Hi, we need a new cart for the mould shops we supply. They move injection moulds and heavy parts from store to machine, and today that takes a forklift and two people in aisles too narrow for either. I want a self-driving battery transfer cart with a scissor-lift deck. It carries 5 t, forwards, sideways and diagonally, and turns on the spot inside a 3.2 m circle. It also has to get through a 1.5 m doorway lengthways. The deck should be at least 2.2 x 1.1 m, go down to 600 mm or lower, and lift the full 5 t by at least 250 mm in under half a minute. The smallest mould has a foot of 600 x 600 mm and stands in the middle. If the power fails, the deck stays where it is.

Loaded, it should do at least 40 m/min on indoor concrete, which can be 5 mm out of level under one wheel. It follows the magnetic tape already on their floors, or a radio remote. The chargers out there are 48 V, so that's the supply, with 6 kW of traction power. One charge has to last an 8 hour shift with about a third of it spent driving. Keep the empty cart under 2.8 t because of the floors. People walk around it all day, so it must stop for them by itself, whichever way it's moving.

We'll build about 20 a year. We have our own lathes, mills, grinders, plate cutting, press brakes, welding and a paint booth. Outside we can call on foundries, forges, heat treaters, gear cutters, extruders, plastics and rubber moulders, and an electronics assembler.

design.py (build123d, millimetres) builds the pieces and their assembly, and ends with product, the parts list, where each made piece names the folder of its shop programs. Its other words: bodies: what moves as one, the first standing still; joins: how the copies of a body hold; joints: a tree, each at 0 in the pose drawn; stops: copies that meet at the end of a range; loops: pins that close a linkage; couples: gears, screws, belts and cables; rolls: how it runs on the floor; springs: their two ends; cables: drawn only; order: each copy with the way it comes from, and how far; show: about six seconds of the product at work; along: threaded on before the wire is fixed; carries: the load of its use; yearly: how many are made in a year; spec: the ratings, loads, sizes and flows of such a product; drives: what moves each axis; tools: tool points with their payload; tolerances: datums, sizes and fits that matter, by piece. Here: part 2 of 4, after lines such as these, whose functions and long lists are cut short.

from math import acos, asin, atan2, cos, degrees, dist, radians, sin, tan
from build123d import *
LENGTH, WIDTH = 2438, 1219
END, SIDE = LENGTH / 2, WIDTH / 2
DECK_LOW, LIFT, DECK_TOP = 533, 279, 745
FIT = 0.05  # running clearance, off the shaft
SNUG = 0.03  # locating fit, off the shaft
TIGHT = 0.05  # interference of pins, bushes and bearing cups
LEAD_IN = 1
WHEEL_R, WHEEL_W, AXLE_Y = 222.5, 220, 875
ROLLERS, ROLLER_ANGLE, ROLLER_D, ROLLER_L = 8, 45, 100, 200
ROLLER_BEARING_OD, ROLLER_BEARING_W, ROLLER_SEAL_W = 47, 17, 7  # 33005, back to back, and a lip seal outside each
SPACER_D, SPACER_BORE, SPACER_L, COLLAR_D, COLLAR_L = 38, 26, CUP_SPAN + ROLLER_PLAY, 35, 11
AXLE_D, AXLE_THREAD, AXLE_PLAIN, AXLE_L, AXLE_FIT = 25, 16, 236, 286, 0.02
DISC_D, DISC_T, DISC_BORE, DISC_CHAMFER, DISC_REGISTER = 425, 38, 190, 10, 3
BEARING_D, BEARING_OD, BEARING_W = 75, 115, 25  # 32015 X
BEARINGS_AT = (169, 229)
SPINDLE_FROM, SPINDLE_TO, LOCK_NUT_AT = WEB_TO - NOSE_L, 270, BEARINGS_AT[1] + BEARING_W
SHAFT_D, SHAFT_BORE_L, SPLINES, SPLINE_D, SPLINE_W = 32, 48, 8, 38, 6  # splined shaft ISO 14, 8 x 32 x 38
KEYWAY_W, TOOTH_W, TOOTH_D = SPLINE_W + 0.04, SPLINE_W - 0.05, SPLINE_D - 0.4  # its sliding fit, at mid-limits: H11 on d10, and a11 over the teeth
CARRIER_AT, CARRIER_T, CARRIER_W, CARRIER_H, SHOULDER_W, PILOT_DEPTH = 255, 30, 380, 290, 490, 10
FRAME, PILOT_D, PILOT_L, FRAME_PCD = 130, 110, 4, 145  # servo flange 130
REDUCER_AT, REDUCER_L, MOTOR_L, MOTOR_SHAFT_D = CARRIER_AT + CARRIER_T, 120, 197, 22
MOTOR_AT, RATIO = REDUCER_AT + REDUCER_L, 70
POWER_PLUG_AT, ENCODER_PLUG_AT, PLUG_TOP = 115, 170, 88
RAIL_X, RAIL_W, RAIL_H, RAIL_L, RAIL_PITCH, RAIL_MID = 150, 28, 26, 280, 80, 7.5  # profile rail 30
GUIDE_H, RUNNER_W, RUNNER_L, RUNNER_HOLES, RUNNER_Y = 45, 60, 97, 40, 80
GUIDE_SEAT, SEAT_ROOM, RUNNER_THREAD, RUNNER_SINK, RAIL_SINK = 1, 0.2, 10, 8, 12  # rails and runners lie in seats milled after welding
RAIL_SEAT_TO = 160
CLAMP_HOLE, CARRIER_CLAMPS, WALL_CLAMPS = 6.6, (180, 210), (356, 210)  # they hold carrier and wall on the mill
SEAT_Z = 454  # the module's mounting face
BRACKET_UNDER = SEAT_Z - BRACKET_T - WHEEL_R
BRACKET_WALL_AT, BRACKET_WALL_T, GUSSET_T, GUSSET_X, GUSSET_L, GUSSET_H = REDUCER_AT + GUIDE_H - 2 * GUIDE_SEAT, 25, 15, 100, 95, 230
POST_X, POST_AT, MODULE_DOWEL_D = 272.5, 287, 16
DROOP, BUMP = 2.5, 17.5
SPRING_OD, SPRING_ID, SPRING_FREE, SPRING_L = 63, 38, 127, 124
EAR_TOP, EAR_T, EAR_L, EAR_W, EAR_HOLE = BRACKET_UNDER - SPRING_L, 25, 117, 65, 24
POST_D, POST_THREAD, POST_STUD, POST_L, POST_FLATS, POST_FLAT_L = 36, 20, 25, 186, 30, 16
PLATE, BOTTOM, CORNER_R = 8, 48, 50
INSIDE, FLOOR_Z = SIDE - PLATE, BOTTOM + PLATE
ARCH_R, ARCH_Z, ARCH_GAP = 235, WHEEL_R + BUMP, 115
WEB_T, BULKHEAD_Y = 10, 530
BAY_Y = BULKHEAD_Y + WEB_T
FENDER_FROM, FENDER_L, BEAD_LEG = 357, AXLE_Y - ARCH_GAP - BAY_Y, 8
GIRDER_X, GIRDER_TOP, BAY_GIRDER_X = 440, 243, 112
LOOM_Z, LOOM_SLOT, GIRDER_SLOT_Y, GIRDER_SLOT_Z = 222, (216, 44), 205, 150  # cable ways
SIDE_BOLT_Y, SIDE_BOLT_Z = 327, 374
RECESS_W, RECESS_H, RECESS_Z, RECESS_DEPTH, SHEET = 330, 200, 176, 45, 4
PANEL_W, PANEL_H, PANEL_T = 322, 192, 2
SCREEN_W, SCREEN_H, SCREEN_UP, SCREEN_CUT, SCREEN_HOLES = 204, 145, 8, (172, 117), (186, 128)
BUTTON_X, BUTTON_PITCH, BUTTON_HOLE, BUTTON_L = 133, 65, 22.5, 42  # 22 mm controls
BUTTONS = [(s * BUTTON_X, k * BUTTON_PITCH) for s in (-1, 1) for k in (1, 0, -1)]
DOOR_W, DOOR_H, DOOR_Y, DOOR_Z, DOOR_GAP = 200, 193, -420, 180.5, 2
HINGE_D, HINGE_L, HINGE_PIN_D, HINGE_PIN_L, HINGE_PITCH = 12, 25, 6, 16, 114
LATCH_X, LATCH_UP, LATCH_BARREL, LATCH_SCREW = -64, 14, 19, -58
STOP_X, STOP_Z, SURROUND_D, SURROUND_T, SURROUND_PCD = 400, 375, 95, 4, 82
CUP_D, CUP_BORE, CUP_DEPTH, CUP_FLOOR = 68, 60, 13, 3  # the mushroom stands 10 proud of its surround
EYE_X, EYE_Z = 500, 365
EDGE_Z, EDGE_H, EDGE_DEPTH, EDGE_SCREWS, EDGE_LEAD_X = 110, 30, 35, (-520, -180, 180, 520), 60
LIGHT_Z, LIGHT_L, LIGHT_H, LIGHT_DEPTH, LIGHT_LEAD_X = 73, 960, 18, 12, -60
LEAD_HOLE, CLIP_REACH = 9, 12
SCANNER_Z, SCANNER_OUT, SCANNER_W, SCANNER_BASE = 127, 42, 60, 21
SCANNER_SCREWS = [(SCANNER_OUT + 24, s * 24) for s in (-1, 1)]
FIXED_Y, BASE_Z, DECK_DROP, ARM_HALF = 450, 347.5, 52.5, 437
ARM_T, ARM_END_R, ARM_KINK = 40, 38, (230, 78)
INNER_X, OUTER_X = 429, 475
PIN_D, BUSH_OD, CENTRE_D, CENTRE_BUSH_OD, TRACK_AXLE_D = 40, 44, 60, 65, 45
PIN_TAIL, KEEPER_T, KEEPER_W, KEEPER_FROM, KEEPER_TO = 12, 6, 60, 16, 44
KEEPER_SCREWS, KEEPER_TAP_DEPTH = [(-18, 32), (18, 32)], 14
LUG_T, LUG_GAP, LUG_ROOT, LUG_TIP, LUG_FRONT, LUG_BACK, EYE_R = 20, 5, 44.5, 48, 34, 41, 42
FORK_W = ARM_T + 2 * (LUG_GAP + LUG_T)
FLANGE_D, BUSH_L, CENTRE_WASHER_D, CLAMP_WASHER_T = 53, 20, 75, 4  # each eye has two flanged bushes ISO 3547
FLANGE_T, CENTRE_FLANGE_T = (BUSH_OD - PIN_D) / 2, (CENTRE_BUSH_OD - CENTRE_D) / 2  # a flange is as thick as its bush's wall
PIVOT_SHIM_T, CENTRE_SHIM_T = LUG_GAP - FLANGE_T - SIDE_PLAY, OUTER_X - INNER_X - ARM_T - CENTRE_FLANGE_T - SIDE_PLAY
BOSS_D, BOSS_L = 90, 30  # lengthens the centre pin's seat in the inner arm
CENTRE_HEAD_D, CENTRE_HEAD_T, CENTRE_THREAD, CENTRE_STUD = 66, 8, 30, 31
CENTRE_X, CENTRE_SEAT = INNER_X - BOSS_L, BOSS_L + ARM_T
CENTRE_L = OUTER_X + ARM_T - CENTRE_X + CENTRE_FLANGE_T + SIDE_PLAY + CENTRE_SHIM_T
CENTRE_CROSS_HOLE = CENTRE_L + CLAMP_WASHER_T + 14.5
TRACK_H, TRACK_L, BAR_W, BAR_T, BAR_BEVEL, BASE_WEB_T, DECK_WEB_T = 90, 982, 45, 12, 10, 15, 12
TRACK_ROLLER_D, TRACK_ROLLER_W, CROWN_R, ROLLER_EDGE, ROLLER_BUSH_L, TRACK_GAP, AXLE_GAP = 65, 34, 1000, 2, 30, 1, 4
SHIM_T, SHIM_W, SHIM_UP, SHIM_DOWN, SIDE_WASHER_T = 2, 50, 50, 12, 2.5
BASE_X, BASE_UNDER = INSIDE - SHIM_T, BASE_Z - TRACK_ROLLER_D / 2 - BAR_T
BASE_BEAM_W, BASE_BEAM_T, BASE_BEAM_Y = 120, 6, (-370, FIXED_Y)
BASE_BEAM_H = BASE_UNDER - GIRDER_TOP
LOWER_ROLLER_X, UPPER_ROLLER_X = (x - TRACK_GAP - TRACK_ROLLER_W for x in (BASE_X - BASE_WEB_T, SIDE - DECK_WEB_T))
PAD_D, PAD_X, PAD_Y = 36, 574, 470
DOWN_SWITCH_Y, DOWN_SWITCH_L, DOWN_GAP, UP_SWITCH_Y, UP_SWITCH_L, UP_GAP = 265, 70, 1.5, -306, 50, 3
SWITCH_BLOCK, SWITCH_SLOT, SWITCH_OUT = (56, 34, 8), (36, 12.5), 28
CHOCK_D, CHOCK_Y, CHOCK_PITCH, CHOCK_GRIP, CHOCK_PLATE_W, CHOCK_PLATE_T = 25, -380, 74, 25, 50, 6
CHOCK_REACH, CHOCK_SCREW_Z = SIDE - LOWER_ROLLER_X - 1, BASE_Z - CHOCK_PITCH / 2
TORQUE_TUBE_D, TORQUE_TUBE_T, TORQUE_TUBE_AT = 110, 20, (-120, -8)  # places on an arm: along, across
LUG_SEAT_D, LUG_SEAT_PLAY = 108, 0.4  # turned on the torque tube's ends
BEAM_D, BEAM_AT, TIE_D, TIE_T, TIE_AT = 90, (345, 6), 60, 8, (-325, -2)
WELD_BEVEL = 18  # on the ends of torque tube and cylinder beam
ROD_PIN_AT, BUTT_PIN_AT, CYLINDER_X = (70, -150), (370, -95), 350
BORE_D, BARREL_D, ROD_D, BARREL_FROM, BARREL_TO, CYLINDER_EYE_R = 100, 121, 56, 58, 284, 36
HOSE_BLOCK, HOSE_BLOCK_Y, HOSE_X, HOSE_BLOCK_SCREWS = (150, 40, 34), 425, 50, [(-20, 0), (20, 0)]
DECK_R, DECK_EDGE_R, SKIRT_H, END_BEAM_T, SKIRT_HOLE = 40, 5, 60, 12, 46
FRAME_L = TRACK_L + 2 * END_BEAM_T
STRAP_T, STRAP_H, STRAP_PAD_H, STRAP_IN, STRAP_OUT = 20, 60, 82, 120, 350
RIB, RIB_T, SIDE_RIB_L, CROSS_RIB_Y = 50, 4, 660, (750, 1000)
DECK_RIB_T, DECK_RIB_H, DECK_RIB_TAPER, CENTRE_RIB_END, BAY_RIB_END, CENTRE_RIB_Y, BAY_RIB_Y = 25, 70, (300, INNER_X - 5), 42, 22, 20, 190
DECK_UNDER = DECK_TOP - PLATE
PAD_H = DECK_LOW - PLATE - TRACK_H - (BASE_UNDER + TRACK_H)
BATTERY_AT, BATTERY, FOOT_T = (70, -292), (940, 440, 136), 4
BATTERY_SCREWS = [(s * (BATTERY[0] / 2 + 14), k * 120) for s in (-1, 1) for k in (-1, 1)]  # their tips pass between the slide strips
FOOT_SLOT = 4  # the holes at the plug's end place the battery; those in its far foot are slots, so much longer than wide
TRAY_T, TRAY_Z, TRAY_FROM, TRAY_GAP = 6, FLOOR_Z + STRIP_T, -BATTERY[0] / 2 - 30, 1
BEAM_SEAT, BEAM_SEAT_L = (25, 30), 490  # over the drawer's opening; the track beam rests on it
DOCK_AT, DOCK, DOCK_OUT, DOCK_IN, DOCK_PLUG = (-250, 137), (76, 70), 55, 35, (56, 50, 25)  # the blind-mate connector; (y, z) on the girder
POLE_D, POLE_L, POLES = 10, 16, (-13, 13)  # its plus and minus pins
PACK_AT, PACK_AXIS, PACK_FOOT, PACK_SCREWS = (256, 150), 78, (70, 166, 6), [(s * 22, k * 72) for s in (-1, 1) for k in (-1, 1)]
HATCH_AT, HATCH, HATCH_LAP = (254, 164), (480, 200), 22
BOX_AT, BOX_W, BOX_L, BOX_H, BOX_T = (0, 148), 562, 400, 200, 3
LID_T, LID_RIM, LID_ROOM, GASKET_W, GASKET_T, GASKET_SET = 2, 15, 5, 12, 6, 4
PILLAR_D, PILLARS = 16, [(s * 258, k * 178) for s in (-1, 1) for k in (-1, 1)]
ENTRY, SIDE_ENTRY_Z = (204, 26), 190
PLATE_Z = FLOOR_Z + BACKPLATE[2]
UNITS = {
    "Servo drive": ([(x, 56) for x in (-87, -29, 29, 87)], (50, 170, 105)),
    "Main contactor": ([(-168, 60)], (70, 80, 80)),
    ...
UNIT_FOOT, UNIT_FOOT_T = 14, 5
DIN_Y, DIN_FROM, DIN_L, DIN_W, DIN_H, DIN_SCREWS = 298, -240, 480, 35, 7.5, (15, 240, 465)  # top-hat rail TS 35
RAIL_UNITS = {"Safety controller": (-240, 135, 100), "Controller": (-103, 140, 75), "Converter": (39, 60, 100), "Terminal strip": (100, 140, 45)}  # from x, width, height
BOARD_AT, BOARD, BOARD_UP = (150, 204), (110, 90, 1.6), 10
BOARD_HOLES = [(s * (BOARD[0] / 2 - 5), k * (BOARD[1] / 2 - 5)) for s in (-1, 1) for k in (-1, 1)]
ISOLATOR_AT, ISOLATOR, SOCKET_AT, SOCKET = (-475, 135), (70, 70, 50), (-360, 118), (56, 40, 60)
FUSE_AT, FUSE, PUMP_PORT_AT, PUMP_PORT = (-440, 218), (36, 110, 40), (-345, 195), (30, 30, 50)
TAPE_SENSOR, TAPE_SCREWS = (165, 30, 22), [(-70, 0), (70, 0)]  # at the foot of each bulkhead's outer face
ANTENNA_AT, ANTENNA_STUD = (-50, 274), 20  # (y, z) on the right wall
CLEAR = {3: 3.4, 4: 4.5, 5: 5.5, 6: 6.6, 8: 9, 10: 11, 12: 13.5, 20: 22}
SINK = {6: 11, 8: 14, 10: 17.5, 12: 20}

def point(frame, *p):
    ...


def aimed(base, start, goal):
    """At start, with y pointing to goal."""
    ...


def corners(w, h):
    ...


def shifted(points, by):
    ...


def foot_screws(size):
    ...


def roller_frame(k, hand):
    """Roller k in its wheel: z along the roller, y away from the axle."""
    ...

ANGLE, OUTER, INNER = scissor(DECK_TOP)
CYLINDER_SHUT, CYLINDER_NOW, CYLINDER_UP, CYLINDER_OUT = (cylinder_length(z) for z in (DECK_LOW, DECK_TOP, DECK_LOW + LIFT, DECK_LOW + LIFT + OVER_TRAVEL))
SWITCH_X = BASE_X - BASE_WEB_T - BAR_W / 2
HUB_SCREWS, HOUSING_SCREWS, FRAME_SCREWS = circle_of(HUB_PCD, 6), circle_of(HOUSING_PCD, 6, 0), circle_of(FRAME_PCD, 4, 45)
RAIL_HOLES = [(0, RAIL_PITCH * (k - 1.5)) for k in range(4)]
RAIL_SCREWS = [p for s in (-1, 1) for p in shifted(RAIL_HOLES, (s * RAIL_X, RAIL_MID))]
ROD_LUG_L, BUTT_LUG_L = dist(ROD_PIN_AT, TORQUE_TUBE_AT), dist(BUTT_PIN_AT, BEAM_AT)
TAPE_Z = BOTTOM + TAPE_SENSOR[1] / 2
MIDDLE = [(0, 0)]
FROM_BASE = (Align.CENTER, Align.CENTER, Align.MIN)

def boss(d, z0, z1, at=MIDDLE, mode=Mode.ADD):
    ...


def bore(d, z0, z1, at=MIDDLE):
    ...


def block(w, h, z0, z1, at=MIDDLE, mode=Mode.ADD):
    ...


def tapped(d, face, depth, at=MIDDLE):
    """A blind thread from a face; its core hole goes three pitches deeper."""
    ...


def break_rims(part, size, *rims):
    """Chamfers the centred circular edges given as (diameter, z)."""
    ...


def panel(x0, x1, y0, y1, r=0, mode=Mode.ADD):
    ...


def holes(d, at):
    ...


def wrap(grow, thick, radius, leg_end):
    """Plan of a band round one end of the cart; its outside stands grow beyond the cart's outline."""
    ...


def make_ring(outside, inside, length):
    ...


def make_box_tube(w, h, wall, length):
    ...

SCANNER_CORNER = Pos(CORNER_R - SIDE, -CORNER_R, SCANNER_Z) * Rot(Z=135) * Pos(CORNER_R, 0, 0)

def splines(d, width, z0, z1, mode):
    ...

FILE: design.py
def make_bracket_wall():
    room = FRAME / 2 + 7
    with BuildPart() as wall:
        with BuildSketch():
            panel(-CARRIER_W / 2, CARRIER_W / 2, -CARRIER_H / 2, BRACKET_UNDER)
            panel(-room, room, -room - DROOP, PLUG_TOP + 7, 12, Mode.SUBTRACT)  # the motor's sockets pass
            holes(8, RAIL_SCREWS)
            holes(CLAMP_HOLE, corners(*WALL_CLAMPS))
        extrude(amount=BRACKET_WALL_T)
        with BuildSketch():  # the seats end short of the bracket plate, which the cutter's holder must clear
            for x in (-RAIL_X, RAIL_X):
                panel(x - (RAIL_W + SEAT_ROOM) / 2, x + (RAIL_W + SEAT_ROOM) / 2, -CARRIER_H, RAIL_SEAT_TO, 10)
        extrude(amount=GUIDE_SEAT, mode=Mode.SUBTRACT)
    return wall.part


def make_gusset():
    with BuildPart() as gusset:
        with BuildSketch():
            Polygon((0, 15), (15, 0), (GUSSET_L, 0), (GUSSET_L, 20), (20, GUSSET_H), (0, GUSSET_H), align=None)
        extrude(amount=GUSSET_T)
    return gusset.part


POST_THREAD_L = 46


def make_spring_post():
    """Hangs from z = 0; its shoulder is the bump stop."""
    shoulder = BUMP - SPRING_L
    with BuildPart() as post:
        boss(POST_THREAD, -POST_L, 0)
        boss(POST_THREAD - 3.6, 0, 4)  # thread relief
        boss(POST_THREAD, 4, POST_STUD)
        boss(POST_D, shoulder, 0)
        break_rims(post, LEAD_IN, (POST_THREAD, -POST_L), (POST_THREAD, POST_STUD), (POST_D, shoulder))
        block(POST_D, 10, -10 - POST_FLAT_L, -10, [(0, s * (POST_FLATS / 2 + 5)) for s in (-1, 1)], Mode.SUBTRACT)
    return post.part


# ------------------------------------------------------------------ lift
def web_bar(thick):
    """The web's back is y = 0, the track lies on its +y side, the length runs along z."""
    block(TRACK_H, thick, -TRACK_L / 2, TRACK_L / 2, [(0, thick / 2)])


SIDE_BOLT_UP, CHOCK_UP = (z - BASE_UNDER - TRACK_H / 2 for z in (SIDE_BOLT_Z, BASE_Z))


def make_base_web(chock=False):
    with BuildPart() as web:
        web_bar(BASE_WEB_T)
        with Locations(Plane.XZ.location):
            bore(12, 0, -BASE_WEB_T, [(SIDE_BOLT_UP, s * SIDE_BOLT_Y) for s in (-1, 1)])
            if chock:
                bore(CHOCK_D + 0.5, 0, -BASE_WEB_T, [(CHOCK_UP, -CHOCK_Y)])
    return web.part


def make_chock_web():
    return make_base_web(chock=True)


def make_track_bar(switch=False):
    """The rollers run on -x; the edge on -y meets the web."""
    with BuildPart() as bar:
        block(BAR_T, BAR_W, -TRACK_L / 2, TRACK_L / 2)
        chamfer(bar.edges().filter_by(Axis.Z).group_by(Axis.X)[-1].sort_by(Axis.Y)[0], BAR_BEVEL)
        if switch:
            with Locations(Plane.YZ.location):
                bore(12, -BAR_T, BAR_T, [(0, DOWN_SWITCH_Y)])
    return bar.part


def make_switch_bar():
    return make_track_bar(switch=True)


def make_switch_block():
    """Stands on the track's upper bar; the switch's axis is z, and two nuts clamp it in the slot."""
    w, h, thick = SWITCH_BLOCK
    with BuildPart() as stand:
        with BuildSketch():
            Rectangle(w, h)
            SlotOverall(*SWITCH_SLOT, mode=Mode.SUBTRACT)
        extrude(amount=thick)
    return stand.part


def make_track_beam():
    return make_box_tube(BASE_BEAM_W, BASE_BEAM_H, BASE_BEAM_T, 2 * BASE_X)


def make_base_beam():
    with BuildPart() as beam:
        add(make_track_beam())
        with Locations(Plane.XZ.location):
            bore(6, 0, -BASE_BEAM_H, [(HOSE_BLOCK_Y - FIXED_Y, x) for x, _ in HOSE_BLOCK_SCREWS])
    return beam.part


def make_chock():
    """Props the empty deck for service; z = 0 is the wall's face, and the end outside is the grip."""
    top = CHOCK_PLATE_T + CHOCK_GRIP
    with BuildPart() as chock:
        boss(CHOCK_D, -CHOCK_REACH, top)
        break_rims(chock, 3, (CHOCK_D, -CHOCK_REACH), (CHOCK_D, top))
    return chock.part


def make_chock_plate():
    """One way up it sets the chock in the track, the other way it stows it in the track beam's end; it covers the spare hole."""
    with BuildPart() as plate:
        with BuildSketch():
            SlotCenterToCenter(CHOCK_PITCH, CHOCK_PLATE_W, rotation=90)
            holes(CLEAR[6], MIDDLE)
            holes(CHOCK_D + 0.2, [(0, -CHOCK_PITCH / 2)])
        extrude(amount=CHOCK_PLATE_T)
    return plate.part


def make_shim():
    """Is slid down over its bolt by the end that stands above the track."""
    with BuildPart() as shim:
        with BuildSketch():
            panel(-SHIM_W / 2, SHIM_W / 2, -SHIM_DOWN, SHIM_UP, 3)
            holes(13, MIDDLE)
            panel(-6.5, 6.5, -SHIM_UP, 0, mode=Mode.SUBTRACT)
        extrude(amount=SHIM_T)
    return shim.part


def lead_ins(part, length, *eyes):
    """Chamfers both mouths of the eyes given as (diameter, x)."""
    chamfer([e for e in part.edges().filter_by(GeomType.CIRCLE) for d, x in eyes for z in (0, length)
             if abs(2 * e.radius - d) < 0.01 and (e.arc_center - Vector(x, 0, z)).length < 0.01], LEAD_IN)


def make_rest_pad():
    with BuildPart() as pad:
        boss(PAD_D, 0, PAD_H)
    return pad.part


def make_pivot_lug():
    with BuildPart() as lug:
        with BuildSketch() as outline:
            panel(-LUG_FRONT, LUG_BACK, -LUG_ROOT, LUG_TIP)
            fillet(outline.vertices().group_by(Axis.Y)[-1], 12)
            holes(PIN_D, MIDDLE)
            holes(8, KEEPER_SCREWS)
        extrude(amount=LUG_T)
        lead_ins(lug, LUG_T, (PIN_D, 0))
    return lug.part


def tangent(start, centre, r, side):
    """Where a line from start touches the circle."""
    turn = atan2(start[1] - centre[1], start[0] - centre[0]) + side * acos(r / dist(start, centre))
    return centre[0] + r * cos(turn), centre[1] + r * sin(turn)


ARM_KEEPER_SCREWS = [(y - ARM_HALF, x) for x, y in KEEPER_SCREWS]


def make_arm(lean, centre_bore, keeper_face):
    """The roller end is -x. The upper edge has its kink on the side that lean gives."""
    kinks = [(lean * ARM_KINK[0], ARM_KINK[1]), (-lean * ARM_KINK[0], -ARM_KINK[1])]
    with BuildPart() as arm:
        with BuildSketch():
            with BuildLine():
                for s, (first, second) in ((1, kinks), (-1, kinks[::-1])):
                    end = (s * ARM_HALF, 0)
                    nose = ThreePointArc(tangent(first, end, ARM_END_R, -1), (s * (ARM_HALF + ARM_END_R), 0), tangent(second, end, ARM_END_R, 1))
                    Line(first, nose @ 0)
                    Line(nose @ 1, second)
            make_face()
            holes(TRACK_AXLE_D, [(-ARM_HALF, 0)])
            holes(centre_bore, MIDDLE)
            holes(BUSH_OD, [(ARM_HALF, 0)])
        extrude(amount=ARM_T, dir=(0, 0, 1))
        lead_ins(arm, ARM_T, (TRACK_AXLE_D, -ARM_HALF), (centre_bore, 0), (BUSH_OD, ARM_HALF))
        tapped(8, keeper_face, -KEEPER_TAP_DEPTH if keeper_face else KEEPER_TAP_DEPTH, ARM_KEEPER_SCREWS)
    return arm.part


def make_left_outer_arm():
    return make_arm(-1, CENTRE_BUSH_OD, ARM_T)


def make_right_outer_arm():
    return make_arm(-1, CENTRE_BUSH_OD, 0)


def make_left_inner_arm():
    return make_arm(1, CENTRE_D, ARM_T)


def make_right_inner_arm():
    return make_arm(1, CENTRE_D, 0)


def make_centre_boss():
    with BuildPart() as ring:
        boss(BOSS_D, 0, BOSS_L)
        bore(CENTRE_D, 0, BOSS_L)
        break_rims(ring, LEAD_IN, (CENTRE_D, 0))
    return ring.part


def make_torque_tube():
    """The inner rod lugs stop on the shoulders of its turned ends."""
    with BuildPart() as tube:
        boss(LUG_SEAT_D, 0, 2 * INNER_X)
        boss(TORQUE_TUBE_D, INNER_X - CYLINDER_FORK_X, INNER_X + CYLINDER_FORK_X)
        bore(TORQUE_TUBE_D - 2 * TORQUE_TUBE_T, 0, 2 * INNER_X)
        break_rims(tube, WELD_BEVEL, (LUG_SEAT_D, 0), (LUG_SEAT_D, 2 * INNER_X))
    return tube.part


def make_tie_tube():
    return make_ring(TIE_D, TIE_D - 2 * TIE_T, 2 * OUTER_X)


def make_cylinder_beam():
    with BuildPart() as beam:
        boss(BEAM_D, 0, 2 * OUTER_X)
        break_rims(beam, WELD_BEVEL, (BEAM_D, 0), (BEAM_D, 2 * OUTER_X))
    return beam.part


def make_rod_lug():
    ring_r = LUG_SEAT_D / 2 + 18
    slope = asin((ring_r - EYE_R) / ROD_LUG_L)
    eye, ring = ((r * cos(slope), y - r * sin(slope)) for r, y in ((EYE_R, 0), (ring_r, ROD_LUG_L)))
    with BuildPart() as lug:
        with BuildSketch():
            Polygon(eye, ring, (-ring[0], ring[1]), (-eye[0], eye[1]), align=None)
            Circle(EYE_R)
            with Locations((0, ROD_LUG_L)):
                Circle(ring_r)
            holes(LUG_SEAT_D + LUG_SEAT_PLAY, [(0, ROD_LUG_L)])
            holes(CENTRE_HEAD_D + 4, [point(aimed(Location(), ROD_PIN_AT, TORQUE_TUBE_AT).inverse(), 0, 0, 0)[:2]])  # lets the centre pin pass
            holes(PIN_D, MIDDLE)
            holes(8, KEEPER_SCREWS)
        extrude(amount=LUG_T)
        lead_ins(lug, LUG_T, (PIN_D, 0))
    return lug.part


def make_butt_lug():
    with BuildPart() as lug:
        with BuildSketch():
            Circle(EYE_R)
            panel(-EYE_R, EYE_R, 0, BUTT_LUG_L - 25)
            holes(BEAM_D, [(0, BUTT_LUG_L)])
            holes(PIN_D, MIDDLE)
            holes(8, KEEPER_SCREWS)
        extrude(amount=LUG_T)
        lead_ins(lug, LUG_T, (PIN_D, 0))
    return lug.part


def make_pin(length, seat_d=PIN_D - FIT, seat_l=0):
    """z = 0 is the face that the keeper lies on; the keeper's slot stops it sliding and turning."""
    with BuildPart() as pin:
        boss(PIN_D - FIT, 0, length)
        boss(seat_d, -PIN_TAIL, seat_l)
        break_rims(pin, LEAD_IN, (PIN_D - FIT, length), (seat_d, -PIN_TAIL))
        block(seat_d, 10, -KEEPER_T - 0.2, 0, [(0, KEEPER_FROM - 0.1 + 5)], Mode.SUBTRACT)
    return pin.part


DECK_FORK_X, BASE_FORK_X, CYLINDER_FORK_X = (x - LUG_GAP - LUG_T for x in (OUTER_X, INNER_X, CYLINDER_X - ARM_T / 2))


def make_fork_pin():
    return make_pin(FORK_W + 2)


def make_deck_pin():
    return make_pin(SIDE - 6 - DECK_FORK_X)


def make_lower_axle():
    return make_pin(BASE_X - BASE_WEB_T - AXLE_GAP - OUTER_X, TRACK_AXLE_D - SNUG, LOWER_ROLLER_X - OUTER_X - LUG_GAP)


def make_upper_axle():
    return make_pin(SIDE - DECK_WEB_T - AXLE_GAP - INNER_X, TRACK_AXLE_D - SNUG, UPPER_ROLLER_X - INNER_X - LUG_GAP)


def make_keeper():
    with BuildPart() as keeper:
        with BuildSketch():
            panel(-KEEPER_W / 2, KEEPER_W / 2, KEEPER_FROM, KEEPER_TO, 3)
            holes(CLEAR[8], KEEPER_SCREWS)
        extrude(amount=-KEEPER_T)
    return keeper.part


def make_centre_pin():
    with BuildPart() as pin:
        boss(CENTRE_HEAD_D, -CENTRE_HEAD_T, 0)
        boss(CENTRE_D + TIGHT, 0, CENTRE_SEAT)
        boss(CENTRE_D - FIT, CENTRE_SEAT, CENTRE_L)
        boss(CENTRE_THREAD, CENTRE_L, CENTRE_L + CENTRE_STUD)  # M30 x 1.5
        break_rims(pin, LEAD_IN, (CENTRE_HEAD_D, -CENTRE_HEAD_T), (CENTRE_D - FIT, CENTRE_L), (CENTRE_THREAD, CENTRE_L + CENTRE_STUD))
        with Locations(Plane.YZ.location):
            bore(6, -CENTRE_THREAD, CENTRE_THREAD, [(0, CENTRE_CROSS_HOLE)])
    return pin.part


def crown_radius(z):
    """Of a track roller's tread."""
    return TRACK_ROLLER_D / 2 - CROWN_R * (1 - cos(asin((z - TRACK_ROLLER_W / 2) / CROWN_R)))


def make_track_roller():
    treads = [(crown_radius(z), z) for z in (ROLLER_EDGE, TRACK_ROLLER_W / 2, TRACK_ROLLER_W - ROLLER_EDGE)]
    face_r = treads[0][0] - ROLLER_EDGE
    with BuildPart() as roller:
        with BuildSketch(Plane.XZ):
            with BuildLine():
                ThreePointArc(*treads)
                Polyline(treads[2], (face_r, TRACK_ROLLER_W), (BUSH_OD / 2, TRACK_ROLLER_W), (BUSH_OD / 2, 0), (face_r, 0), treads[0])
            make_face()
        revolve(axis=Axis.Z)
        break_rims(roller, 0.5, (BUSH_OD, TRACK_ROLLER_W))
    return roller.part


def make_clamp_washer():
    return make_ring(CENTRE_WASHER_D, CENTRE_THREAD + 1, CLAMP_WASHER_T)


# ------------------------------------------------------------------ deck
def make_deck_plate():
    with BuildPart() as plate:
        with BuildSketch():
            RectangleRounded(WIDTH, LENGTH, DECK_R)
        extrude(amount=PLATE)
        fillet(plate.edges().group_by(Axis.Z)[-1], DECK_EDGE_R)
    return plate.part


def make_deck_skirt():
    with BuildPart() as skirt:
        extrude(wrap(0, PLATE, DECK_R, FRAME_L / 2), SKIRT_H - PLATE)
    return skirt.part


def make_deck_web():
    with BuildPart() as web:
        web_bar(DECK_WEB_T)
        with Locations(Plane.XZ.location):
            bore(SKIRT_HOLE, 0, -DECK_WEB_T, [(0, FIXED_Y)])
    return web.part


def make_deck_strap():
    """Hangs from y = 0, x pointing to the deck's end. The deck pin passes its hole; one shape fits all four places."""
    joint = FRAME_L / 2
    with BuildPart() as strap:
        with BuildSketch():
            Polygon((joint - STRAP_IN, 0), (joint - STRAP_IN, -STRAP_PAD_H), (joint - 15, -STRAP_PAD_H), (joint + 5, -STRAP_H),
                    (joint + STRAP_OUT, -STRAP_H), (joint + STRAP_OUT, 0), align=None)
            holes(SKIRT_HOLE, [(FIXED_Y, -TRACK_H / 2)])
        extrude(amount=STRAP_T)
    return strap.part


def make_deck_end_beam():
    with BuildPart() as beam:
        block(WIDTH, TRACK_H, 0, END_BEAM_T)
    return beam.part


def make_side_rib():
    with BuildPart() as rib:
        block(RIB, RIB, -SIDE_RIB_L / 2, SIDE_RIB_L / 2)
    return rib.part


def make_cross_rib():
    return make_box_tube(RIB, RIB, RIB_T, 2 * (INSIDE - RIB))


def make_deck_rib(end_depth):
    """Hangs from y = 0; its ends pass under the tracks' upper bars to the webs."""
    web = SIDE - DECK_WEB_T
    half = [(DECK_RIB_TAPER[0], -DECK_RIB_H), (DECK_RIB_TAPER[1], -end_depth), (web, -end_depth), (web, -BAR_T), (web - BAR_W, -BAR_T), (web - BAR_W, 0)]
    with BuildPart() as rib:
        with BuildSketch():
            Polygon(*half, *[(-x, y) for x, y in half[::-1]], align=None)
        extrude(amount=DECK_RIB_T)
    return rib.part


def make_centre_rib():
    return make_deck_rib(CENTRE_RIB_END)


def make_bay_rib():
    return make_deck_rib(BAY_RIB_END)


# ------------------------------------------------------------------ standard parts
CAP_HEAD = {3: (5.5, 2.5), 4: (7, 3), 5: (8.5, 4), 6: (10, 5), 8: (13, 6), 10: (16, 8), 12: (18, 10)}  # head, socket
HEXAGON = {12: (18, 7.5), 20: (30, 12.5)}


def hexagon(flats, z0, z1, mode=Mode.ADD):
    with BuildSketch(Plane.XY.offset(z0)) as outline:
        RegularPolygon(flats / 2, 6, major_radius=False)
    extrude(outline.sketch, z1 - z0, mode=mode)


def make_cap_screw(d, length):
    with BuildPart() as screw:
        boss(d, -length, 0)
        boss(CAP_HEAD[d][0], 0, d)
        hexagon(CAP_HEAD[d][1], 0.45 * d, d, Mode.SUBTRACT)
    return screw.part


def make_button_screw(d, length):
    with BuildPart() as screw:
        Cone(0.95 * d, 0.55 * d, 0.55 * d, align=FROM_BASE)
        boss(d, -length, 0)
        hexagon(0.6 * d, 0.2 * d, d, Mode.SUBTRACT)
    return screw.part


def make_countersunk_screw(d, length):
    with BuildPart() as screw:
        boss(d, -length, 0)
        with Locations((0, 0, -0.62 * d)):
            Cone(d / 2, 1.12 * d, 0.62 * d, align=FROM_BASE)
        hexagon(0.62 * d, -0.4 * d, 0, Mode.SUBTRACT)
    return screw.part


def make_bolt(d, length):
    with BuildPart() as bolt:
        boss(d, -length, 0)
        hexagon(HEXAGON[d][0], 0, HEXAGON[d][1])
    return bolt.part


def make_nut(d, flats, height):
    with BuildPart() as nut:
        hexagon(flats, 0, height)
        bore(d, 0, height)
    return nut.part


def make_axle_nut():
    with BuildPart() as nut:
        boss(34.5, 0, 2.4)  # flange
        hexagon(24, 0, 14.8)
        with Locations((0, 0, 14.8)):
            Cone(11.3, 9.6, 4.8, align=FROM_BASE)  # collar with the nylon insert
        bore(AXLE_THREAD, 0, 19.6)
    return nut.part


def make_dowel(d, length):
    with BuildPart() as dowel:
        boss(d, 0, length)
        break_rims(dowel, d / 10, (d, 0), (d, length))
    return dowel.part


def make_castle_nut():
    with BuildPart() as nut:
        hexagon(46, 0, 11)
        boss(38, 11, 18)
        bore(CENTRE_THREAD, 0, 18)
        with PolarLocations(0, 3, angular_range=180):
            block(50, 7, 11, 18, mode=Mode.SUBTRACT)
    return nut.part


def make_lock_nut():
    with BuildPart() as nut:
        boss(98, 0, 13)
        bore(BEARING_D, 0, 13)
        with PolarLocations(49, 4):
            block(7, 8, 0, 13, mode=Mode.SUBTRACT)
    return nut.part


def make_bearing_cone(bore_d, width, wide_d, narrow_d):
    """Inner ring with its rollers; the wide end is z = 0."""
    with BuildPart() as cone:
        Cone(wide_d / 2, narrow_d / 2, width, align=FROM_BASE)
        bore(bore_d, 0, width)
    return cone.part


def make_bearing_cup(outside, cup_width, width, wide_d, narrow_d):
    with BuildPart() as cup:
        boss(outside, width - cup_width, width)
        Cone(wide_d / 2 + 0.03, narrow_d / 2 + 0.03, width, align=FROM_BASE, mode=Mode.SUBTRACT)
    return cup.part


WHEEL_RACE, ROLLER_RACE = (BEARING_W, 104, 94), (ROLLER_BEARING_W, 44, 37)


def make_flanged_bush(bore_d, outside, length, flange_d):
    """The flange bears on z = 0, and counts in the length."""
    wall = (outside - bore_d) / 2
    with BuildPart() as bush:
        boss(outside + TIGHT, 0, length - wall)
        break_rims(bush, 0.6, (outside + TIGHT, length - wall))
        boss(flange_d, -wall, 0)
        bore(bore_d, -wall, length - wall)
    return bush.part


def make_reducer_case():
    with BuildPart() as case:
        boss(PILOT_D - FIT, -PILOT_L, 0)
        boss(118, 0, REDUCER_L)
        for z0, z1 in ((0, 18), (REDUCER_L - 25, REDUCER_L)):
            with BuildSketch(Plane.XY.offset(z0)):
                RectangleRounded(FRAME, FRAME, 10)
            extrude(amount=z1 - z0)
            bore(8, z0, z1, FRAME_SCREWS)
        bore(40.1, -PILOT_L, 20)
        bore(90, 20, 72)
        bore(45.1, 72, REDUCER_L)
        bore(PILOT_D, REDUCER_L - PILOT_L - 1, REDUCER_L)
    return case.part


def make_reducer_output():
    with BuildPart() as output:
        boss(SHAFT_D - 0.02, -60, 0)
        boss(40, -PILOT_L, 20.1)
        boss(89, 20.1, 50)
        splines(TOOTH_D, TOOTH_W, -60, -PILOT_L - 4, Mode.ADD)
    return output.part


def make_reducer_input():
    with BuildPart() as sun:
        boss(60, 50.2, 71.9)
        boss(45, 71.9, 112)
        bore(MOTOR_SHAFT_D, 74, 112)
        block(14, 6, 74, 112, [(7, 0)], Mode.SUBTRACT)
    return sun.part


def make_motor_stator():
    with BuildPart() as motor:
        with BuildSketch():
            RectangleRounded(FRAME, FRAME, 10)
        extrude(amount=140)
        block(24, 24, 12, 140, corners(FRAME - 24, FRAME - 24), Mode.SUBTRACT)
        boss(PILOT_D - FIT, -PILOT_L, 0)
        boss(118, 140, 172)  # brake
        boss(104, 172, MOTOR_L)  # encoder
        with Locations(Plane.XZ.location):
            boss(28, -40, -PLUG_TOP, [(0, POWER_PLUG_AT)])
            boss(20, -40, -PLUG_TOP, [(0, ENCODER_PLUG_AT)])
        bore(CLEAR[8], 0, 12, FRAME_SCREWS)
        bore(MOTOR_SHAFT_D + 0.1, -PILOT_L, 185)
        bore(71, 20, 125)
    return motor.part


def make_motor_rotor():
    with BuildPart() as rotor:
        boss(MOTOR_SHAFT_D - 0.02, -45, 184)
        block(13.5, 5.98, -42, -12, [(6.75, 0)])  # its key
        boss(70, 20.1, 124.9)
    return rotor.part

def rail_section(grow, length, mode):
    with BuildSketch(Plane.XZ) as section:
        panel(-RAIL_W / 2 - grow, RAIL_W / 2 + grow, 0, RAIL_H + grow)
        for s in (-1, 1):
            with Locations((s * RAIL_W / 2, 15)):
                Rectangle(6 - 2 * grow, 6 - 2 * grow, mode=Mode.SUBTRACT)
    extrude(section.sketch, length / 2, both=True, mode=mode)


def make_guide_rail():
    with BuildPart() as rail:
        rail_section(0, RAIL_L, Mode.ADD)
        bore(CLEAR[8], 0, RAIL_H, RAIL_HOLES)
        bore(SINK[8], RAIL_H - RAIL_SINK, RAIL_H, RAIL_HOLES)
    return rail.part


def make_runner():
    with BuildPart() as runner:
        block(RUNNER_W, RUNNER_L, 6, GUIDE_H)
        rail_section(0.03, RUNNER_L, Mode.SUBTRACT)
        bore(8, GUIDE_H - RUNNER_THREAD, GUIDE_H, corners(RUNNER_HOLES, RUNNER_HOLES))
    return runner.part


def cylinder_eye(reach):
    with Locations(Plane.YZ.location):
        boss(2 * CYLINDER_EYE_R, -ARM_T / 2 - FLANGE_T, ARM_T / 2 + FLANGE_T)
    block(ARM_T + 2 * FLANGE_T, 50, 0, reach)


PISTON_L, CYLINDER_BASE, PORT_AT, PORT_OUT, ELBOW_X, ELBOW_TO = 45, 22, 82, 92, 78, 117


def make_cylinder_barrel():
    """The butt pin lies along x through the origin, the rod leaves along +z."""
    piston_room = BARREL_FROM + CYLINDER_BASE
    with BuildPart() as barrel_:
        boss(BARREL_D, BARREL_FROM, BARREL_TO)
        break_rims(barrel_, 8, (BARREL_D, BARREL_FROM))
        cylinder_eye(BARREL_FROM)
        with Locations(Plane.YZ.location):
            boss(26, 0, PORT_OUT, [(0, PORT_AT)])  # G3/8 port with hose-burst valve
            bore(PIN_D, -ARM_T, ARM_T)
        boss(20, PORT_AT, ELBOW_TO, [(ELBOW_X, 0)])  # its elbow points along the barrel
        bore(BORE_D, piston_room, piston_room + 1 + PISTON_L + CYLINDER_OUT - CYLINDER_SHUT)
        bore(ROD_D + 0.1, piston_room, BARREL_TO)
    return barrel_.part


def make_cylinder_rod():
    piston = BARREL_FROM + CYLINDER_BASE + 1 - CYLINDER_SHUT
    with BuildPart() as rod:
        boss(BORE_D - 0.1, piston, piston + PISTON_L)
        boss(ROD_D, piston, -EYE_R - 12)
        cylinder_eye(-EYE_R - 12)
        with Locations(Plane.YZ.location):
            bore(PIN_D, -ARM_T, ARM_T)
    return rod.part


PACK_PORT, PACK_VALVE, PACK_CONTACTOR = (0, 58, 45), (0, 85, 100), (-86, 85, PACK_AXIS)  # the middles of their tops


def make_power_pack():
    """The foot is z = 0, and y is up."""
    with BuildPart() as pack:
        block(*PACK_FOOT[:2], 0, PACK_FOOT[2])
        block(PACK_FOOT[0], 110, 0, PACK_AXIS + 55)  # manifold with check, relief and flow valves
        with Locations(Pos(Z=PACK_AXIS) * Plane.YZ.location):
            boss(114, -35, -235)  # motor
            boss(140, 35, 230)  # tank
        block(70, PACK_CONTACTOR[1], PACK_AXIS - 20, PACK_AXIS + 20, [(PACK_CONTACTOR[0], PACK_CONTACTOR[1] / 2)])  # start contactor
        with Locations(Pos(80, 0, PACK_AXIS) * Rot(X=-45)):
            boss(30, 0, 88)  # filler with breather and dipstick, leaning toward the hatch
        with Locations(Plane.XZ.location):
            for d, (x, y, z) in ((30, PACK_VALVE), (20, PACK_PORT)):  # lowering solenoid, G1/4 port
                boss(d, 0, -y, [(x, z)])
        bore(CLEAR[8], 0, PACK_FOOT[2], PACK_SCREWS)
    return pack.part


def make_hose_block():
    with BuildPart() as tee:
        block(*HOSE_BLOCK[:2], 0, HOSE_BLOCK[2])
        with Locations(Plane.XZ.location):
            boss(22, 0, HOSE_BLOCK[1] / 2 + 8, [(s * HOSE_X, HOSE_BLOCK[2] / 2) for s in (-1, 1)])  # G1/4 ports
        bore(CLEAR[6], 0, HOSE_BLOCK[2], HOSE_BLOCK_SCREWS)
    return tee.part


def make_battery():
    with BuildPart() as battery:
        block(*BATTERY[:2], 0, BATTERY[2])
        fillet(battery.edges().filter_by(Axis.Z), 8)
        block(BATTERY[0] + 56, BATTERY[1] - 60, 0, FOOT_T)
        with Locations(Pos(-BATTERY[0] / 2, DOCK_AT[0] - BATTERY_AT[1], DOCK_AT[1] - TRAY_Z - TRAY_T) * Plane.YZ.location):  # its half of the connector
            block(DOCK_PLUG[1], DOCK_PLUG[0], -DOCK_PLUG[2], 0)
            bore(POLE_D, -DOCK_PLUG[2], POLE_L - DOCK_PLUG[2], [(y, 0) for y in POLES])
        bore(CLEAR[6], 0, FOOT_T, BATTERY_SCREWS[:2])
        with BuildSketch():
            with Locations(BATTERY_SCREWS[2:]):
                SlotCenterToCenter(FOOT_SLOT, CLEAR[6])
        extrude(amount=FOOT_T, mode=Mode.SUBTRACT)
    return battery.part


def make_battery_dock():
    """z = 0 is the girder's inner face; the leads leave the part that stands through it. The mouth is a funnel for the plug."""
    floor = DOCK_IN - DOCK_PLUG[2] + 3
    with BuildPart() as dock:
        block(*DOCK, -DOCK_OUT, DOCK_IN)
        fillet(dock.edges().filter_by(Axis.Z), 3)
        block(30, DOCK[1] + 2 * UNIT_FOOT, 0, UNIT_FOOT_T)
        block(DOCK_PLUG[0] + 1, DOCK_PLUG[1] + 1, floor, DOCK_IN, mode=Mode.SUBTRACT)
        chamfer(dock.faces().sort_by(Axis.Z)[-1].inner_wires()[0].edges(), 5)
        boss(POLE_D, floor, floor + POLE_L, [(0, y) for y in POLES])
        bore(CLEAR[4], 0, UNIT_FOOT_T, foot_screws(DOCK))
    return dock.part


def make_footed_unit(size, sockets=()):
    """A case on two screw feet, with its sockets or studs on top."""
    w, l, h = size
    with BuildPart() as unit:
        block(w, l, 0, h - 6 * bool(sockets))
        fillet(unit.edges().filter_by(Axis.Z), 3)
        block(min(w, 30), l + 2 * UNIT_FOOT, 0, UNIT_FOOT_T)
        if sockets:
            block(14, 14, h - 6, h, sockets)
        bore(CLEAR[4], 0, UNIT_FOOT_T, foot_screws(size))
    return unit.part


SOCKETS = {
    "Servo drive": {"motor": (-12, 70), "encoder": (12, 70), "plus": (0, 30), "minus": (0, 5), "in": (-14, -40), "out": (14, -65), "safe in": (-14, -18), "safe out": (14, -43)},
    "Main contactor": {"in": (-18, 15), "out": (18, 15), "coil": (0, -28), "mirror": (0, -8), "after": (18, -8)},
    "Precharge resistor": {"in": (0, -15), "out": (0, 15)},
    "Precharge relay": {"in": (-10, 14), "out": (-10, -14), "coil": (10, 14)},
    "Radio receiver": {"safe": (-30, 16), "data": (0, 16), "antenna": (30, -16)},
    "Fuse block": {"in": (20, 66), **{k: (-20, -66 + 22 * k) for k in range(6)}},
    "Minus bar": {"in": (0, 66), **{k: (0, -66 + 22 * k) for k in range(6)}},
}


def make_unit(name):
    return make_footed_unit(UNITS[name][1], list(SOCKETS[name].values()))


def make_isolator():
    with BuildPart() as isolator:
        add(make_footed_unit(ISOLATOR))
        boss(44, ISOLATOR[2], ISOLATOR[2] + 8)
        block(14, 56, ISOLATOR[2], ISOLATOR[2] + 28)
    return isolator.part


def make_charge_socket():
    with BuildPart() as socket:
        add(make_footed_unit(SOCKET))
        block(20, 22, SOCKET[2] - 25, SOCKET[2], [(-12, 0), (12, 0)], Mode.SUBTRACT)
    return socket.part


def make_pump_port():
    with BuildPart() as port:
        add(make_footed_unit(PUMP_PORT))
        boss(22, PUMP_PORT[2], PUMP_PORT[2] + 25)  # coupling with its cap
    return port.part


def make_tape_sensor():
    with BuildPart() as sensor:
        block(*TAPE_SENSOR[:2], 0, TAPE_SENSOR[2])
        bore(CLEAR[4], 0, TAPE_SENSOR[2], TAPE_SCREWS)
    return sensor.part


def make_antenna():
    with BuildPart() as puck:
        boss(50, 0, 14)
        fillet(puck.edges().sort_by(Axis.Z)[-1], 8)
        boss(12, -ANTENNA_STUD, 0)
    return puck.part


def make_cable_entry(lanes):
    """Snaps into its window in the box, whose outer face is z = 0, and grips each cable."""
    with BuildPart() as entry:
        for grow, z0, z1 in ((10, 0, 6), (0, -BOX_T, 0), (4, -BOX_T - 2, -BOX_T)):
            with BuildSketch(Plane.XY.offset(z0)):
                RectangleRounded(ENTRY[0] + grow, ENTRY[1] + grow, 4 + grow / 2)
            extrude(amount=z1 - z0)
        for x, d in lanes:
            bore(d, -BOX_T - 2, 6, [(x, 0)])
    return entry.part


def make_lid_gasket():
    with BuildPart() as gasket:
        block(BOX_W + 6, BOX_L + 6, 0, GASKET_T)
        block(BOX_W + 6 - 2 * GASKET_W, BOX_L + 6 - 2 * GASKET_W, 0, GASKET_T, mode=Mode.SUBTRACT)
    return gasket.part


def make_din_rail():
    with BuildPart() as rail:
        block(DIN_L, 27, 0, DIN_H, [(DIN_L / 2, 0)])
        block(DIN_L, DIN_W, DIN_H - 1, DIN_H, [(DIN_L / 2, 0)])
        block(DIN_L, 25, 1, DIN_H, [(DIN_L / 2, 0)], Mode.SUBTRACT)
        bore(CLEAR[4], 0, 1, [(x, 0) for x in DIN_SCREWS])
    return rail.part


def make_rail_unit(name):
    """A case whose foot clips round the lips of the top-hat rail; terminals run along both top edges."""
    _, w, h = RAIL_UNITS[name]
    with BuildPart() as unit:
        block(w, 90, 4, h - 6, [(w / 2, 0)])
        block(w - 6, 16, h - 6, h, [(w / 2, s * 32) for s in (-1, 1)])
        block(w, DIN_W, DIN_H - 1, DIN_H, [(w / 2, 0)], Mode.SUBTRACT)
        block(w, DIN_W - 3, 0, DIN_H, [(w / 2, 0)], Mode.SUBTRACT)
    return unit.part


def make_grommet(length, width):
    """Lines a slot or hole in a web; its lips stand 2 over the edge."""
    with BuildPart() as grommet:
        for grow, z0, z1, mode in ((4, -2, 0, Mode.ADD), (0, 0, WEB_T, Mode.ADD), (4, WEB_T, WEB_T + 2, Mode.ADD), (-8, -2, WEB_T + 2, Mode.SUBTRACT)):
            with BuildSketch(Plane.XY.offset(z0)):
                SlotOverall(length + grow, width + grow) if length > width else Circle((width + grow) / 2)
            extrude(amount=z1 - z0, mode=mode)
    return grommet.part


def make_lead_bush():
    with BuildPart() as bush:
        boss(LEAD_HOLE, 0, PLATE)
        boss(LEAD_HOLE + 3, -1.5, 0)
        bore(5, -1.5, PLATE)
    return bush.part


def make_edge_clip():
    """Grips the edge of the wheel arch, at y = 0, and keeps the scanner's lead off edge and wheel."""
    with BuildPart() as clip:
        block(PLATE + 4, 28, -5, 5, [(0, -3)])
        block(PLATE, 12, -5, 5, [(0, 6)], Mode.SUBTRACT)
        with Locations(Plane.YZ.location):
            bore(6, -PLATE, PLATE, [(-CLIP_REACH, 0)])
    return clip.part


def make_button(head_d=0, head_h=0, grip=None):
    """A 22 mm control; the panel's face is z = 0."""
    with BuildPart() as button:
        boss(29, 0, 9)
        boss(22, -14, 0)
        boss(20, -BUTTON_L, -14)
        if head_d:
            boss(head_d, 9, head_h)
        if grip:
            block(*grip, head_h, head_h + 14)
    return button.part


def make_mushroom():
    with BuildPart() as mushroom:
        boss(20, 9, 15)
        boss(40, 15, 27)
        fillet(mushroom.edges().sort_by(Axis.Z)[-1], 6)
    return mushroom.part


def make_screen():
    with BuildPart() as screen:
        with BuildSketch():
            RectangleRounded(SCREEN_W, SCREEN_H, 4)
        extrude(amount=8)
        block(SCREEN_CUT[0] - 2, SCREEN_CUT[1] - 2, -30, 0)
        block(164, 102, 6, 8, mode=Mode.SUBTRACT)
        bore(4, 0, 7, corners(*SCREEN_HOLES))
    return screen.part


def make_screen_glass():
    with BuildPart() as glass:
        block(156, 94, 6, 7.5)
    return glass.part


def make_latch_case():
    with BuildPart() as case:
        with BuildSketch():
            with Locations((0, -22)):
                RectangleRounded(28, 96, 8)
        extrude(amount=6)
        boss(LATCH_BARREL, -PLATE, 0)
        bore(10.1, -PLATE, 6)
        bore(4, 0, 5, [(0, LATCH_SCREW)])
    return case.part


def make_latch_handle():
    with BuildPart() as handle:
        with BuildSketch(Plane.XY.offset(6.1)):
            with Locations((0, -22)):
                SlotOverall(62, 16, rotation=90)
        extrude(amount=4)
        boss(10, -PLATE - 0.1, 6.1)
        block(7, 7, -PLATE - 3.1, -PLATE)
        bore(5, -PLATE - 3.1, 0)
    return handle.part


def make_latch_tongue():
    with BuildPart() as tongue:
        with BuildSketch():
            panel(-45, 9, -8, 8, 4)
            Rectangle(7.1, 7.1, mode=Mode.SUBTRACT)
        extrude(amount=3)
    return tongue.part


def make_eye_bolt():
    with BuildPart() as eye:
        Cone(15, 11, 10, align=FROM_BASE)
        boss(12, -20.5, 0)
        with Locations(Pos(Z=26) * Rot(Y=90)):
            Torus(21, 6)
    return eye.part


def make_safety_edge():
    with BuildPart() as edge:
        extrude(wrap(EDGE_DEPTH, EDGE_DEPTH, CORNER_R, AXLE_Y + ARCH_R), EDGE_H / 2, both=True)
        nose = [e for z in (0, -1) for e in edge.edges().group_by(Axis.Z)[z]
                if abs((e @ 0.5).X) > SIDE + EDGE_DEPTH - 1 or (e @ 0.5).Y > EDGE_DEPTH - 1 or e.geom_type == GeomType.CIRCLE and e.radius > CORNER_R + 1]
        fillet(nose, 11)
        with Locations(Plane.XZ.location):
            bore(5, 0, -10, [(x, 0) for x in EDGE_SCREWS])
    return edge.part


def make_light_strip():
    with BuildPart() as strip:
        block(LIGHT_L, LIGHT_DEPTH, -LIGHT_H / 2, LIGHT_H / 2, [(0, LIGHT_DEPTH / 2)])
        fillet(strip.edges().filter_by(Axis.X).group_by(Axis.Y)[-1], 5)
    return strip.part


def make_scanner_base():
    with BuildPart() as base:
        with BuildSketch():
            with Locations((SCANNER_OUT, 0)):
                RectangleRounded(SCANNER_W, SCANNER_W, 4)
            holes(CLEAR[4], SCANNER_SCREWS)
        extrude(amount=SCANNER_BASE)
    return base.part


def make_scanner_head():
    with BuildPart() as head:
        boss(52, SCANNER_BASE, SCANNER_BASE + 10, [(SCANNER_OUT, 0)])
        boss(48, SCANNER_BASE, SCANNER_BASE + 44, [(SCANNER_OUT, 0)])
        fillet(head.edges().sort_by(Axis.Z)[-1], 5)
    return head.part


def make_proximity_switch(length):
    """It senses at z = 0."""
    with BuildPart() as switch:
        boss(12, -length, 0)
    return switch.part


# ------------------------------------------------------------------ where the copies stand
def frame(origin, x_dir, z_dir):
    return Plane(origin, x_dir, z_dir).location


def spread(frames, points, z=0, turn=Location()):
    return [f * Pos(x, y, z) * turn for f in frames for x, y in points]


def each(frames, *places):
    return [f * p for f in frames for p in places]


def both_sides(base, x, thick):
    """A flat piece from x to x + thick on the left and on the right; base has its z across the cart."""
    return [base * Pos(Z=-x - thick), base * Pos(Z=x)]


def outward(base, x):
    """Frames on the left and on the right, at x from the middle, with z pointing outboard."""
    return [base * Rot(Y=180) * Pos(Z=x), base * Pos(Z=x)]


def fork(base, x):
    return both_sides(base, x, LUG_T) + both_sides(base, x + FORK_W - LUG_T, LUG_T)


HERE, OVER, ACROSS = Location(), Rot(X=180), Plane.YZ.location
HALVES = [HERE, Rot(Z=180)]
END_FACES = each(HALVES, Pos(Y=END))
END_OUT = each(END_FACES, frame((0, 0, 0), (-1, 0, 0), (0, 1, 0)))
STOPS = spread(END_OUT, [(s * STOP_X, STOP_Z) for s in (-1, 1)])
STOP_SEATS = each(STOPS, Pos(Z=-CUP_DEPTH))
EYES = spread(END_OUT, [(s * EYE_X, EYE_Z) for s in (-1, 1)])
SCANNERS = each(END_FACES, SCANNER_CORNER)
CONTROL_SIDE = frame((-SIDE, 0, 0), (0, -1, 0), (-1, 0, 0))
RECESS = CONTROL_SIDE * Pos(0, RECESS_Z, -RECESS_DEPTH)
PANEL_FACE = RECESS * Pos(Z=PANEL_T)
SCREEN = PANEL_FACE * Pos(Y=SCREEN_UP)
BUTTON_SEATS = spread([PANEL_FACE], BUTTONS)
DOOR = CONTROL_SIDE * Pos(-DOOR_Y, DOOR_Z)
LATCH = DOOR * Pos(LATCH_X, LATCH_UP)
HINGE_AT = (-SIDE - HINGE_D / 2, DOOR_Y - (DOOR_W - DOOR_GAP) / 2)
HINGES = [Pos(*HINGE_AT, DOOR_Z + s * HINGE_PITCH / 2) for s in (-1, 1)]
GIRDER_FACE = CONTROL_SIDE * Pos(Z=GIRDER_X + WEB_T - SIDE)
RIGHT_SIDE = HALVES[1] * CONTROL_SIDE
ON_FLOOR, ON_PLATE = Pos(Z=FLOOR_Z), Pos(Z=PLATE_Z)
TRAY, DOCK_FACE = Pos(*BATTERY_AT, TRAY_Z), frame((-GIRDER_X, *DOCK_AT), (0, 0, 1), (1, 0, 0))
BOX = ON_FLOOR * Pos(*BOX_AT)
BOX_ENDS = each(each([BOX], *HALVES), frame((0, BOX_L / 2 - BOX_T, 0), (-1, 0, 0), (0, 1, 0)))
SIDE_ENTRY, LID = Pos(0, GIRDER_SLOT_Y, SIDE_ENTRY_Z) * ACROSS, BOX * Pos(Z=BOX_H + GASKET_SET) * OVER
TAPE_SENSORS = each(HALVES, frame((0, BAY_Y, TAPE_Z), (-1, 0, 0), (0, 1, 0)))
ANTENNA, HATCH_SEAT, PACK = RIGHT_SIDE * Pos(*ANTENNA_AT), RIGHT_SIDE * Pos(*HATCH_AT), ACROSS * Pos(*PACK_AT, GIRDER_X + WEB_T)

# The four wheel stations: side, end, and how far the wheel is turned from a roller at the top
STATIONS = [(-1, -1, 18), (-1, 1, 6), (1, -1, 0), (1, 1, 0)]
MODULES = [frame((sx * SIDE, sy * AXLE_Y, WHEEL_R), (0, -sx, 0), (-sx, 0, 0)) for sx, sy, _ in STATIONS]  # z inward along the axle, y up
HANDS = [sx * sy for sx, sy, _ in STATIONS]
WHEELS = [m * Rot(Z=turn) for m, (_, _, turn) in zip(MODULES, STATIONS)]
DISCS = each(WHEELS, Pos(Z=WHEEL_W - DISC_T), Pos(Z=DISC_T) * Rot(Y=180))  # inner, outer
ROLLER_SEATS = [w * Pos(Z=WHEEL_W / 2) * roller_frame(k, hand) for w, hand in zip(WHEELS, HANDS) for k in range(ROLLERS)]
ROLLER_ENDS = each(ROLLER_SEATS, HERE, OVER)
COLLARS = each(ROLLER_ENDS, Pos(Z=SPACER_L / 2 + ROLLER_BEARING_W))
BEARINGS = each(WHEELS, Pos(Z=BEARINGS_AT[0]), Pos(Z=LOCK_NUT_AT) * OVER)
CARRIERS, REDUCERS, MOTORS = (each(MODULES, Pos(Z=z)) for z in (CARRIER_AT, REDUCER_AT, MOTOR_AT))
BRACKET_WALLS = each(MODULES, Pos(Z=BRACKET_WALL_AT))
RAIL_FACES = each(BRACKET_WALLS, Pos(Z=GUIDE_SEAT))
UPRIGHT = Rot(X=-90)  # in a module: z up
POSTS = each(MODULES, *[Pos(s * POST_X, BRACKET_UNDER, POST_AT) * UPRIGHT * Rot(Z=90 - 90 * s) for s in (-1, 1)])
NUT_TOP = -SPRING_L - EAR_T - DROOP


def on_module_top(places, z):
    return each(MODULES, *[Pos(x, z - WHEEL_R, depth) * UPRIGHT for x, depth in places])


BASE_PIVOT = Pos(0, FIXED_Y, BASE_Z) * ACROSS
DECK_PIVOT = frame((0, FIXED_Y, DECK_TOP - DECK_DROP), (0, 1, 0), (-1, 0, 0))
ROD_PIVOT, BUTT_PIVOT = aimed(INNER, ROD_PIN_AT, TORQUE_TUBE_AT), aimed(OUTER, BUTT_PIN_AT, BEAM_AT)
LOWER_END, UPPER_END = (aimed(arm, (-ARM_HALF, 0), (0, 0)) for arm in (OUTER, INNER))
BASE_PINS = each(outward(BASE_PIVOT, BASE_FORK_X + FORK_W), Rot(Y=180))  # keepers outboard, clear of the butt lugs
FORK_PINS = BASE_PINS + outward(ROD_PIVOT, CYLINDER_FORK_X) + outward(BUTT_PIVOT, CYLINDER_FORK_X)
DECK_PINS, LOWER_AXLES, UPPER_AXLES = outward(DECK_PIVOT, DECK_FORK_X), outward(LOWER_END, OUTER_X), outward(UPPER_END, INNER_X)
KEEPERS = FORK_PINS + DECK_PINS + LOWER_AXLES + UPPER_AXLES
CENTRES = outward(INNER, CENTRE_X)
EYE_MOUTHS = [HERE, Pos(Z=ARM_T) * OVER]
SHIM_SEATS = [Pos(Z=LUG_T), Pos(Z=FORK_W - LUG_T - PIVOT_SHIM_T)]  # along a pin
TRACK_ROLLERS = outward(LOWER_END, LOWER_ROLLER_X) + outward(UPPER_END, UPPER_ROLLER_X)
CYLINDER_WAY = tuple(Vector(point(ROD_PIVOT, 0, 0, 0)) - Vector(point(BUTT_PIVOT, 0, 0, 0)))
CYLINDERS = [frame(point(BUTT_PIVOT, 0, 0, s * CYLINDER_X), (-s, 0, 0), CYLINDER_WAY) for s in (-1, 1)]
BASE_RAILS = each(HALVES, frame((-BASE_X, 0, BASE_UNDER + TRACK_H / 2), (0, 0, 1), (0, 1, 0)))
DECK_RAILS = [frame((s * SIDE, 0, DECK_UNDER - TRACK_H / 2), (0, 0, -s), (0, 1, 0)) for s in (-1, 1)]
BAR_UP = (TRACK_H - BAR_T) / 2
BASE_BARS = [rail * Rot(Y=90 - 90 * k) * Pos(BAR_UP, BASE_WEB_T + BAR_W / 2) for k in (-1, 1) for rail in BASE_RAILS]  # lower pair, upper pair
DECK_BARS = [rail * Rot(Y=90 - 90 * k * s) * Pos(BAR_UP, DECK_WEB_T + BAR_W / 2) for k in (-1, 1) for s, rail in zip((-1, 1), DECK_RAILS)]  # upper pair, lower pair
SIDE_BOLTS = spread(each(HALVES, CONTROL_SIDE), [(s * SIDE_BOLT_Y, SIDE_BOLT_Z) for s in (-1, 1)])
CHOCK_SEAT = RIGHT_SIDE * Pos(CHOCK_Y, CHOCK_SCREW_Z)
DOWN_SWITCH = Pos(-SWITCH_X, DOWN_SWITCH_Y, BASE_UNDER + TRACK_H)
UP_SWITCH = Pos(-OUTER_X - ARM_T - UP_GAP, UP_SWITCH_Y, BASE_UNDER + TRACK_H + SWITCH_BLOCK[1] / 2) * ACROSS
UP_BLOCK = UP_SWITCH * Pos(Z=-SWITCH_OUT - SWITCH_BLOCK[2])
HOSE_SEAT = Pos(0, HOSE_BLOCK_Y, BASE_UNDER)
BOARD_POSTS = spread([ON_PLATE], shifted(BOARD_HOLES, BOARD_AT))
BAY_GIRDERS = [g for half in HALVES for g in both_sides(half * ACROSS, BAY_GIRDER_X, WEB_T)]
BULKHEADS = each(HALVES, Pos(Y=BAY_Y) * Plane.XZ.location)
MAIN_GIRDERS = both_sides(ACROSS, GIRDER_X, WEB_T)
FENDER_Z = SEAT_Z - PLATE

AT = {
    # chassis
    "Floor": [Pos(Z=BOTTOM)],
    "Control girder": MAIN_GIRDERS[:1],
    "Main girder": MAIN_GIRDERS[1:],
    "Bulkhead": BULKHEADS,
    "Control wall": both_sides(ACROSS, INSIDE, PLATE)[:1],
    "Side wall": both_sides(ACROSS, INSIDE, PLATE)[1:],
    "Bay girder": BAY_GIRDERS,
    "Cable tray": each(HALVES, Pos(0, AXLE_Y, BOTTOM)),
    "Tray guide": [ON_FLOOR * Pos(Y=BATTERY_AT[1]) * half * Pos(Y=BATTERY[1] / 2 + TRAY_GAP) for half in HALVES],
    "Beam seat": [Pos(INSIDE - BEAM_SEAT[0] / 2, BEAM_SEAT_L / 2 - BULKHEAD_Y, GIRDER_TOP - BEAM_SEAT[1] / 2) * Rot(X=90)],
    "Box end": BOX_ENDS,
    "Box side": both_sides(BOX * ACROSS, BOX_W / 2 - BOX_T, BOX_T),
    "Lid pillar": spread([BOX], PILLARS),
    "End wall": END_FACES,
    "Inner fender": [Pos(x, y, FENDER_Z) for x, y in corners(INSIDE + FENDER_FROM, AXLE_Y - ARCH_GAP + BAY_Y)],
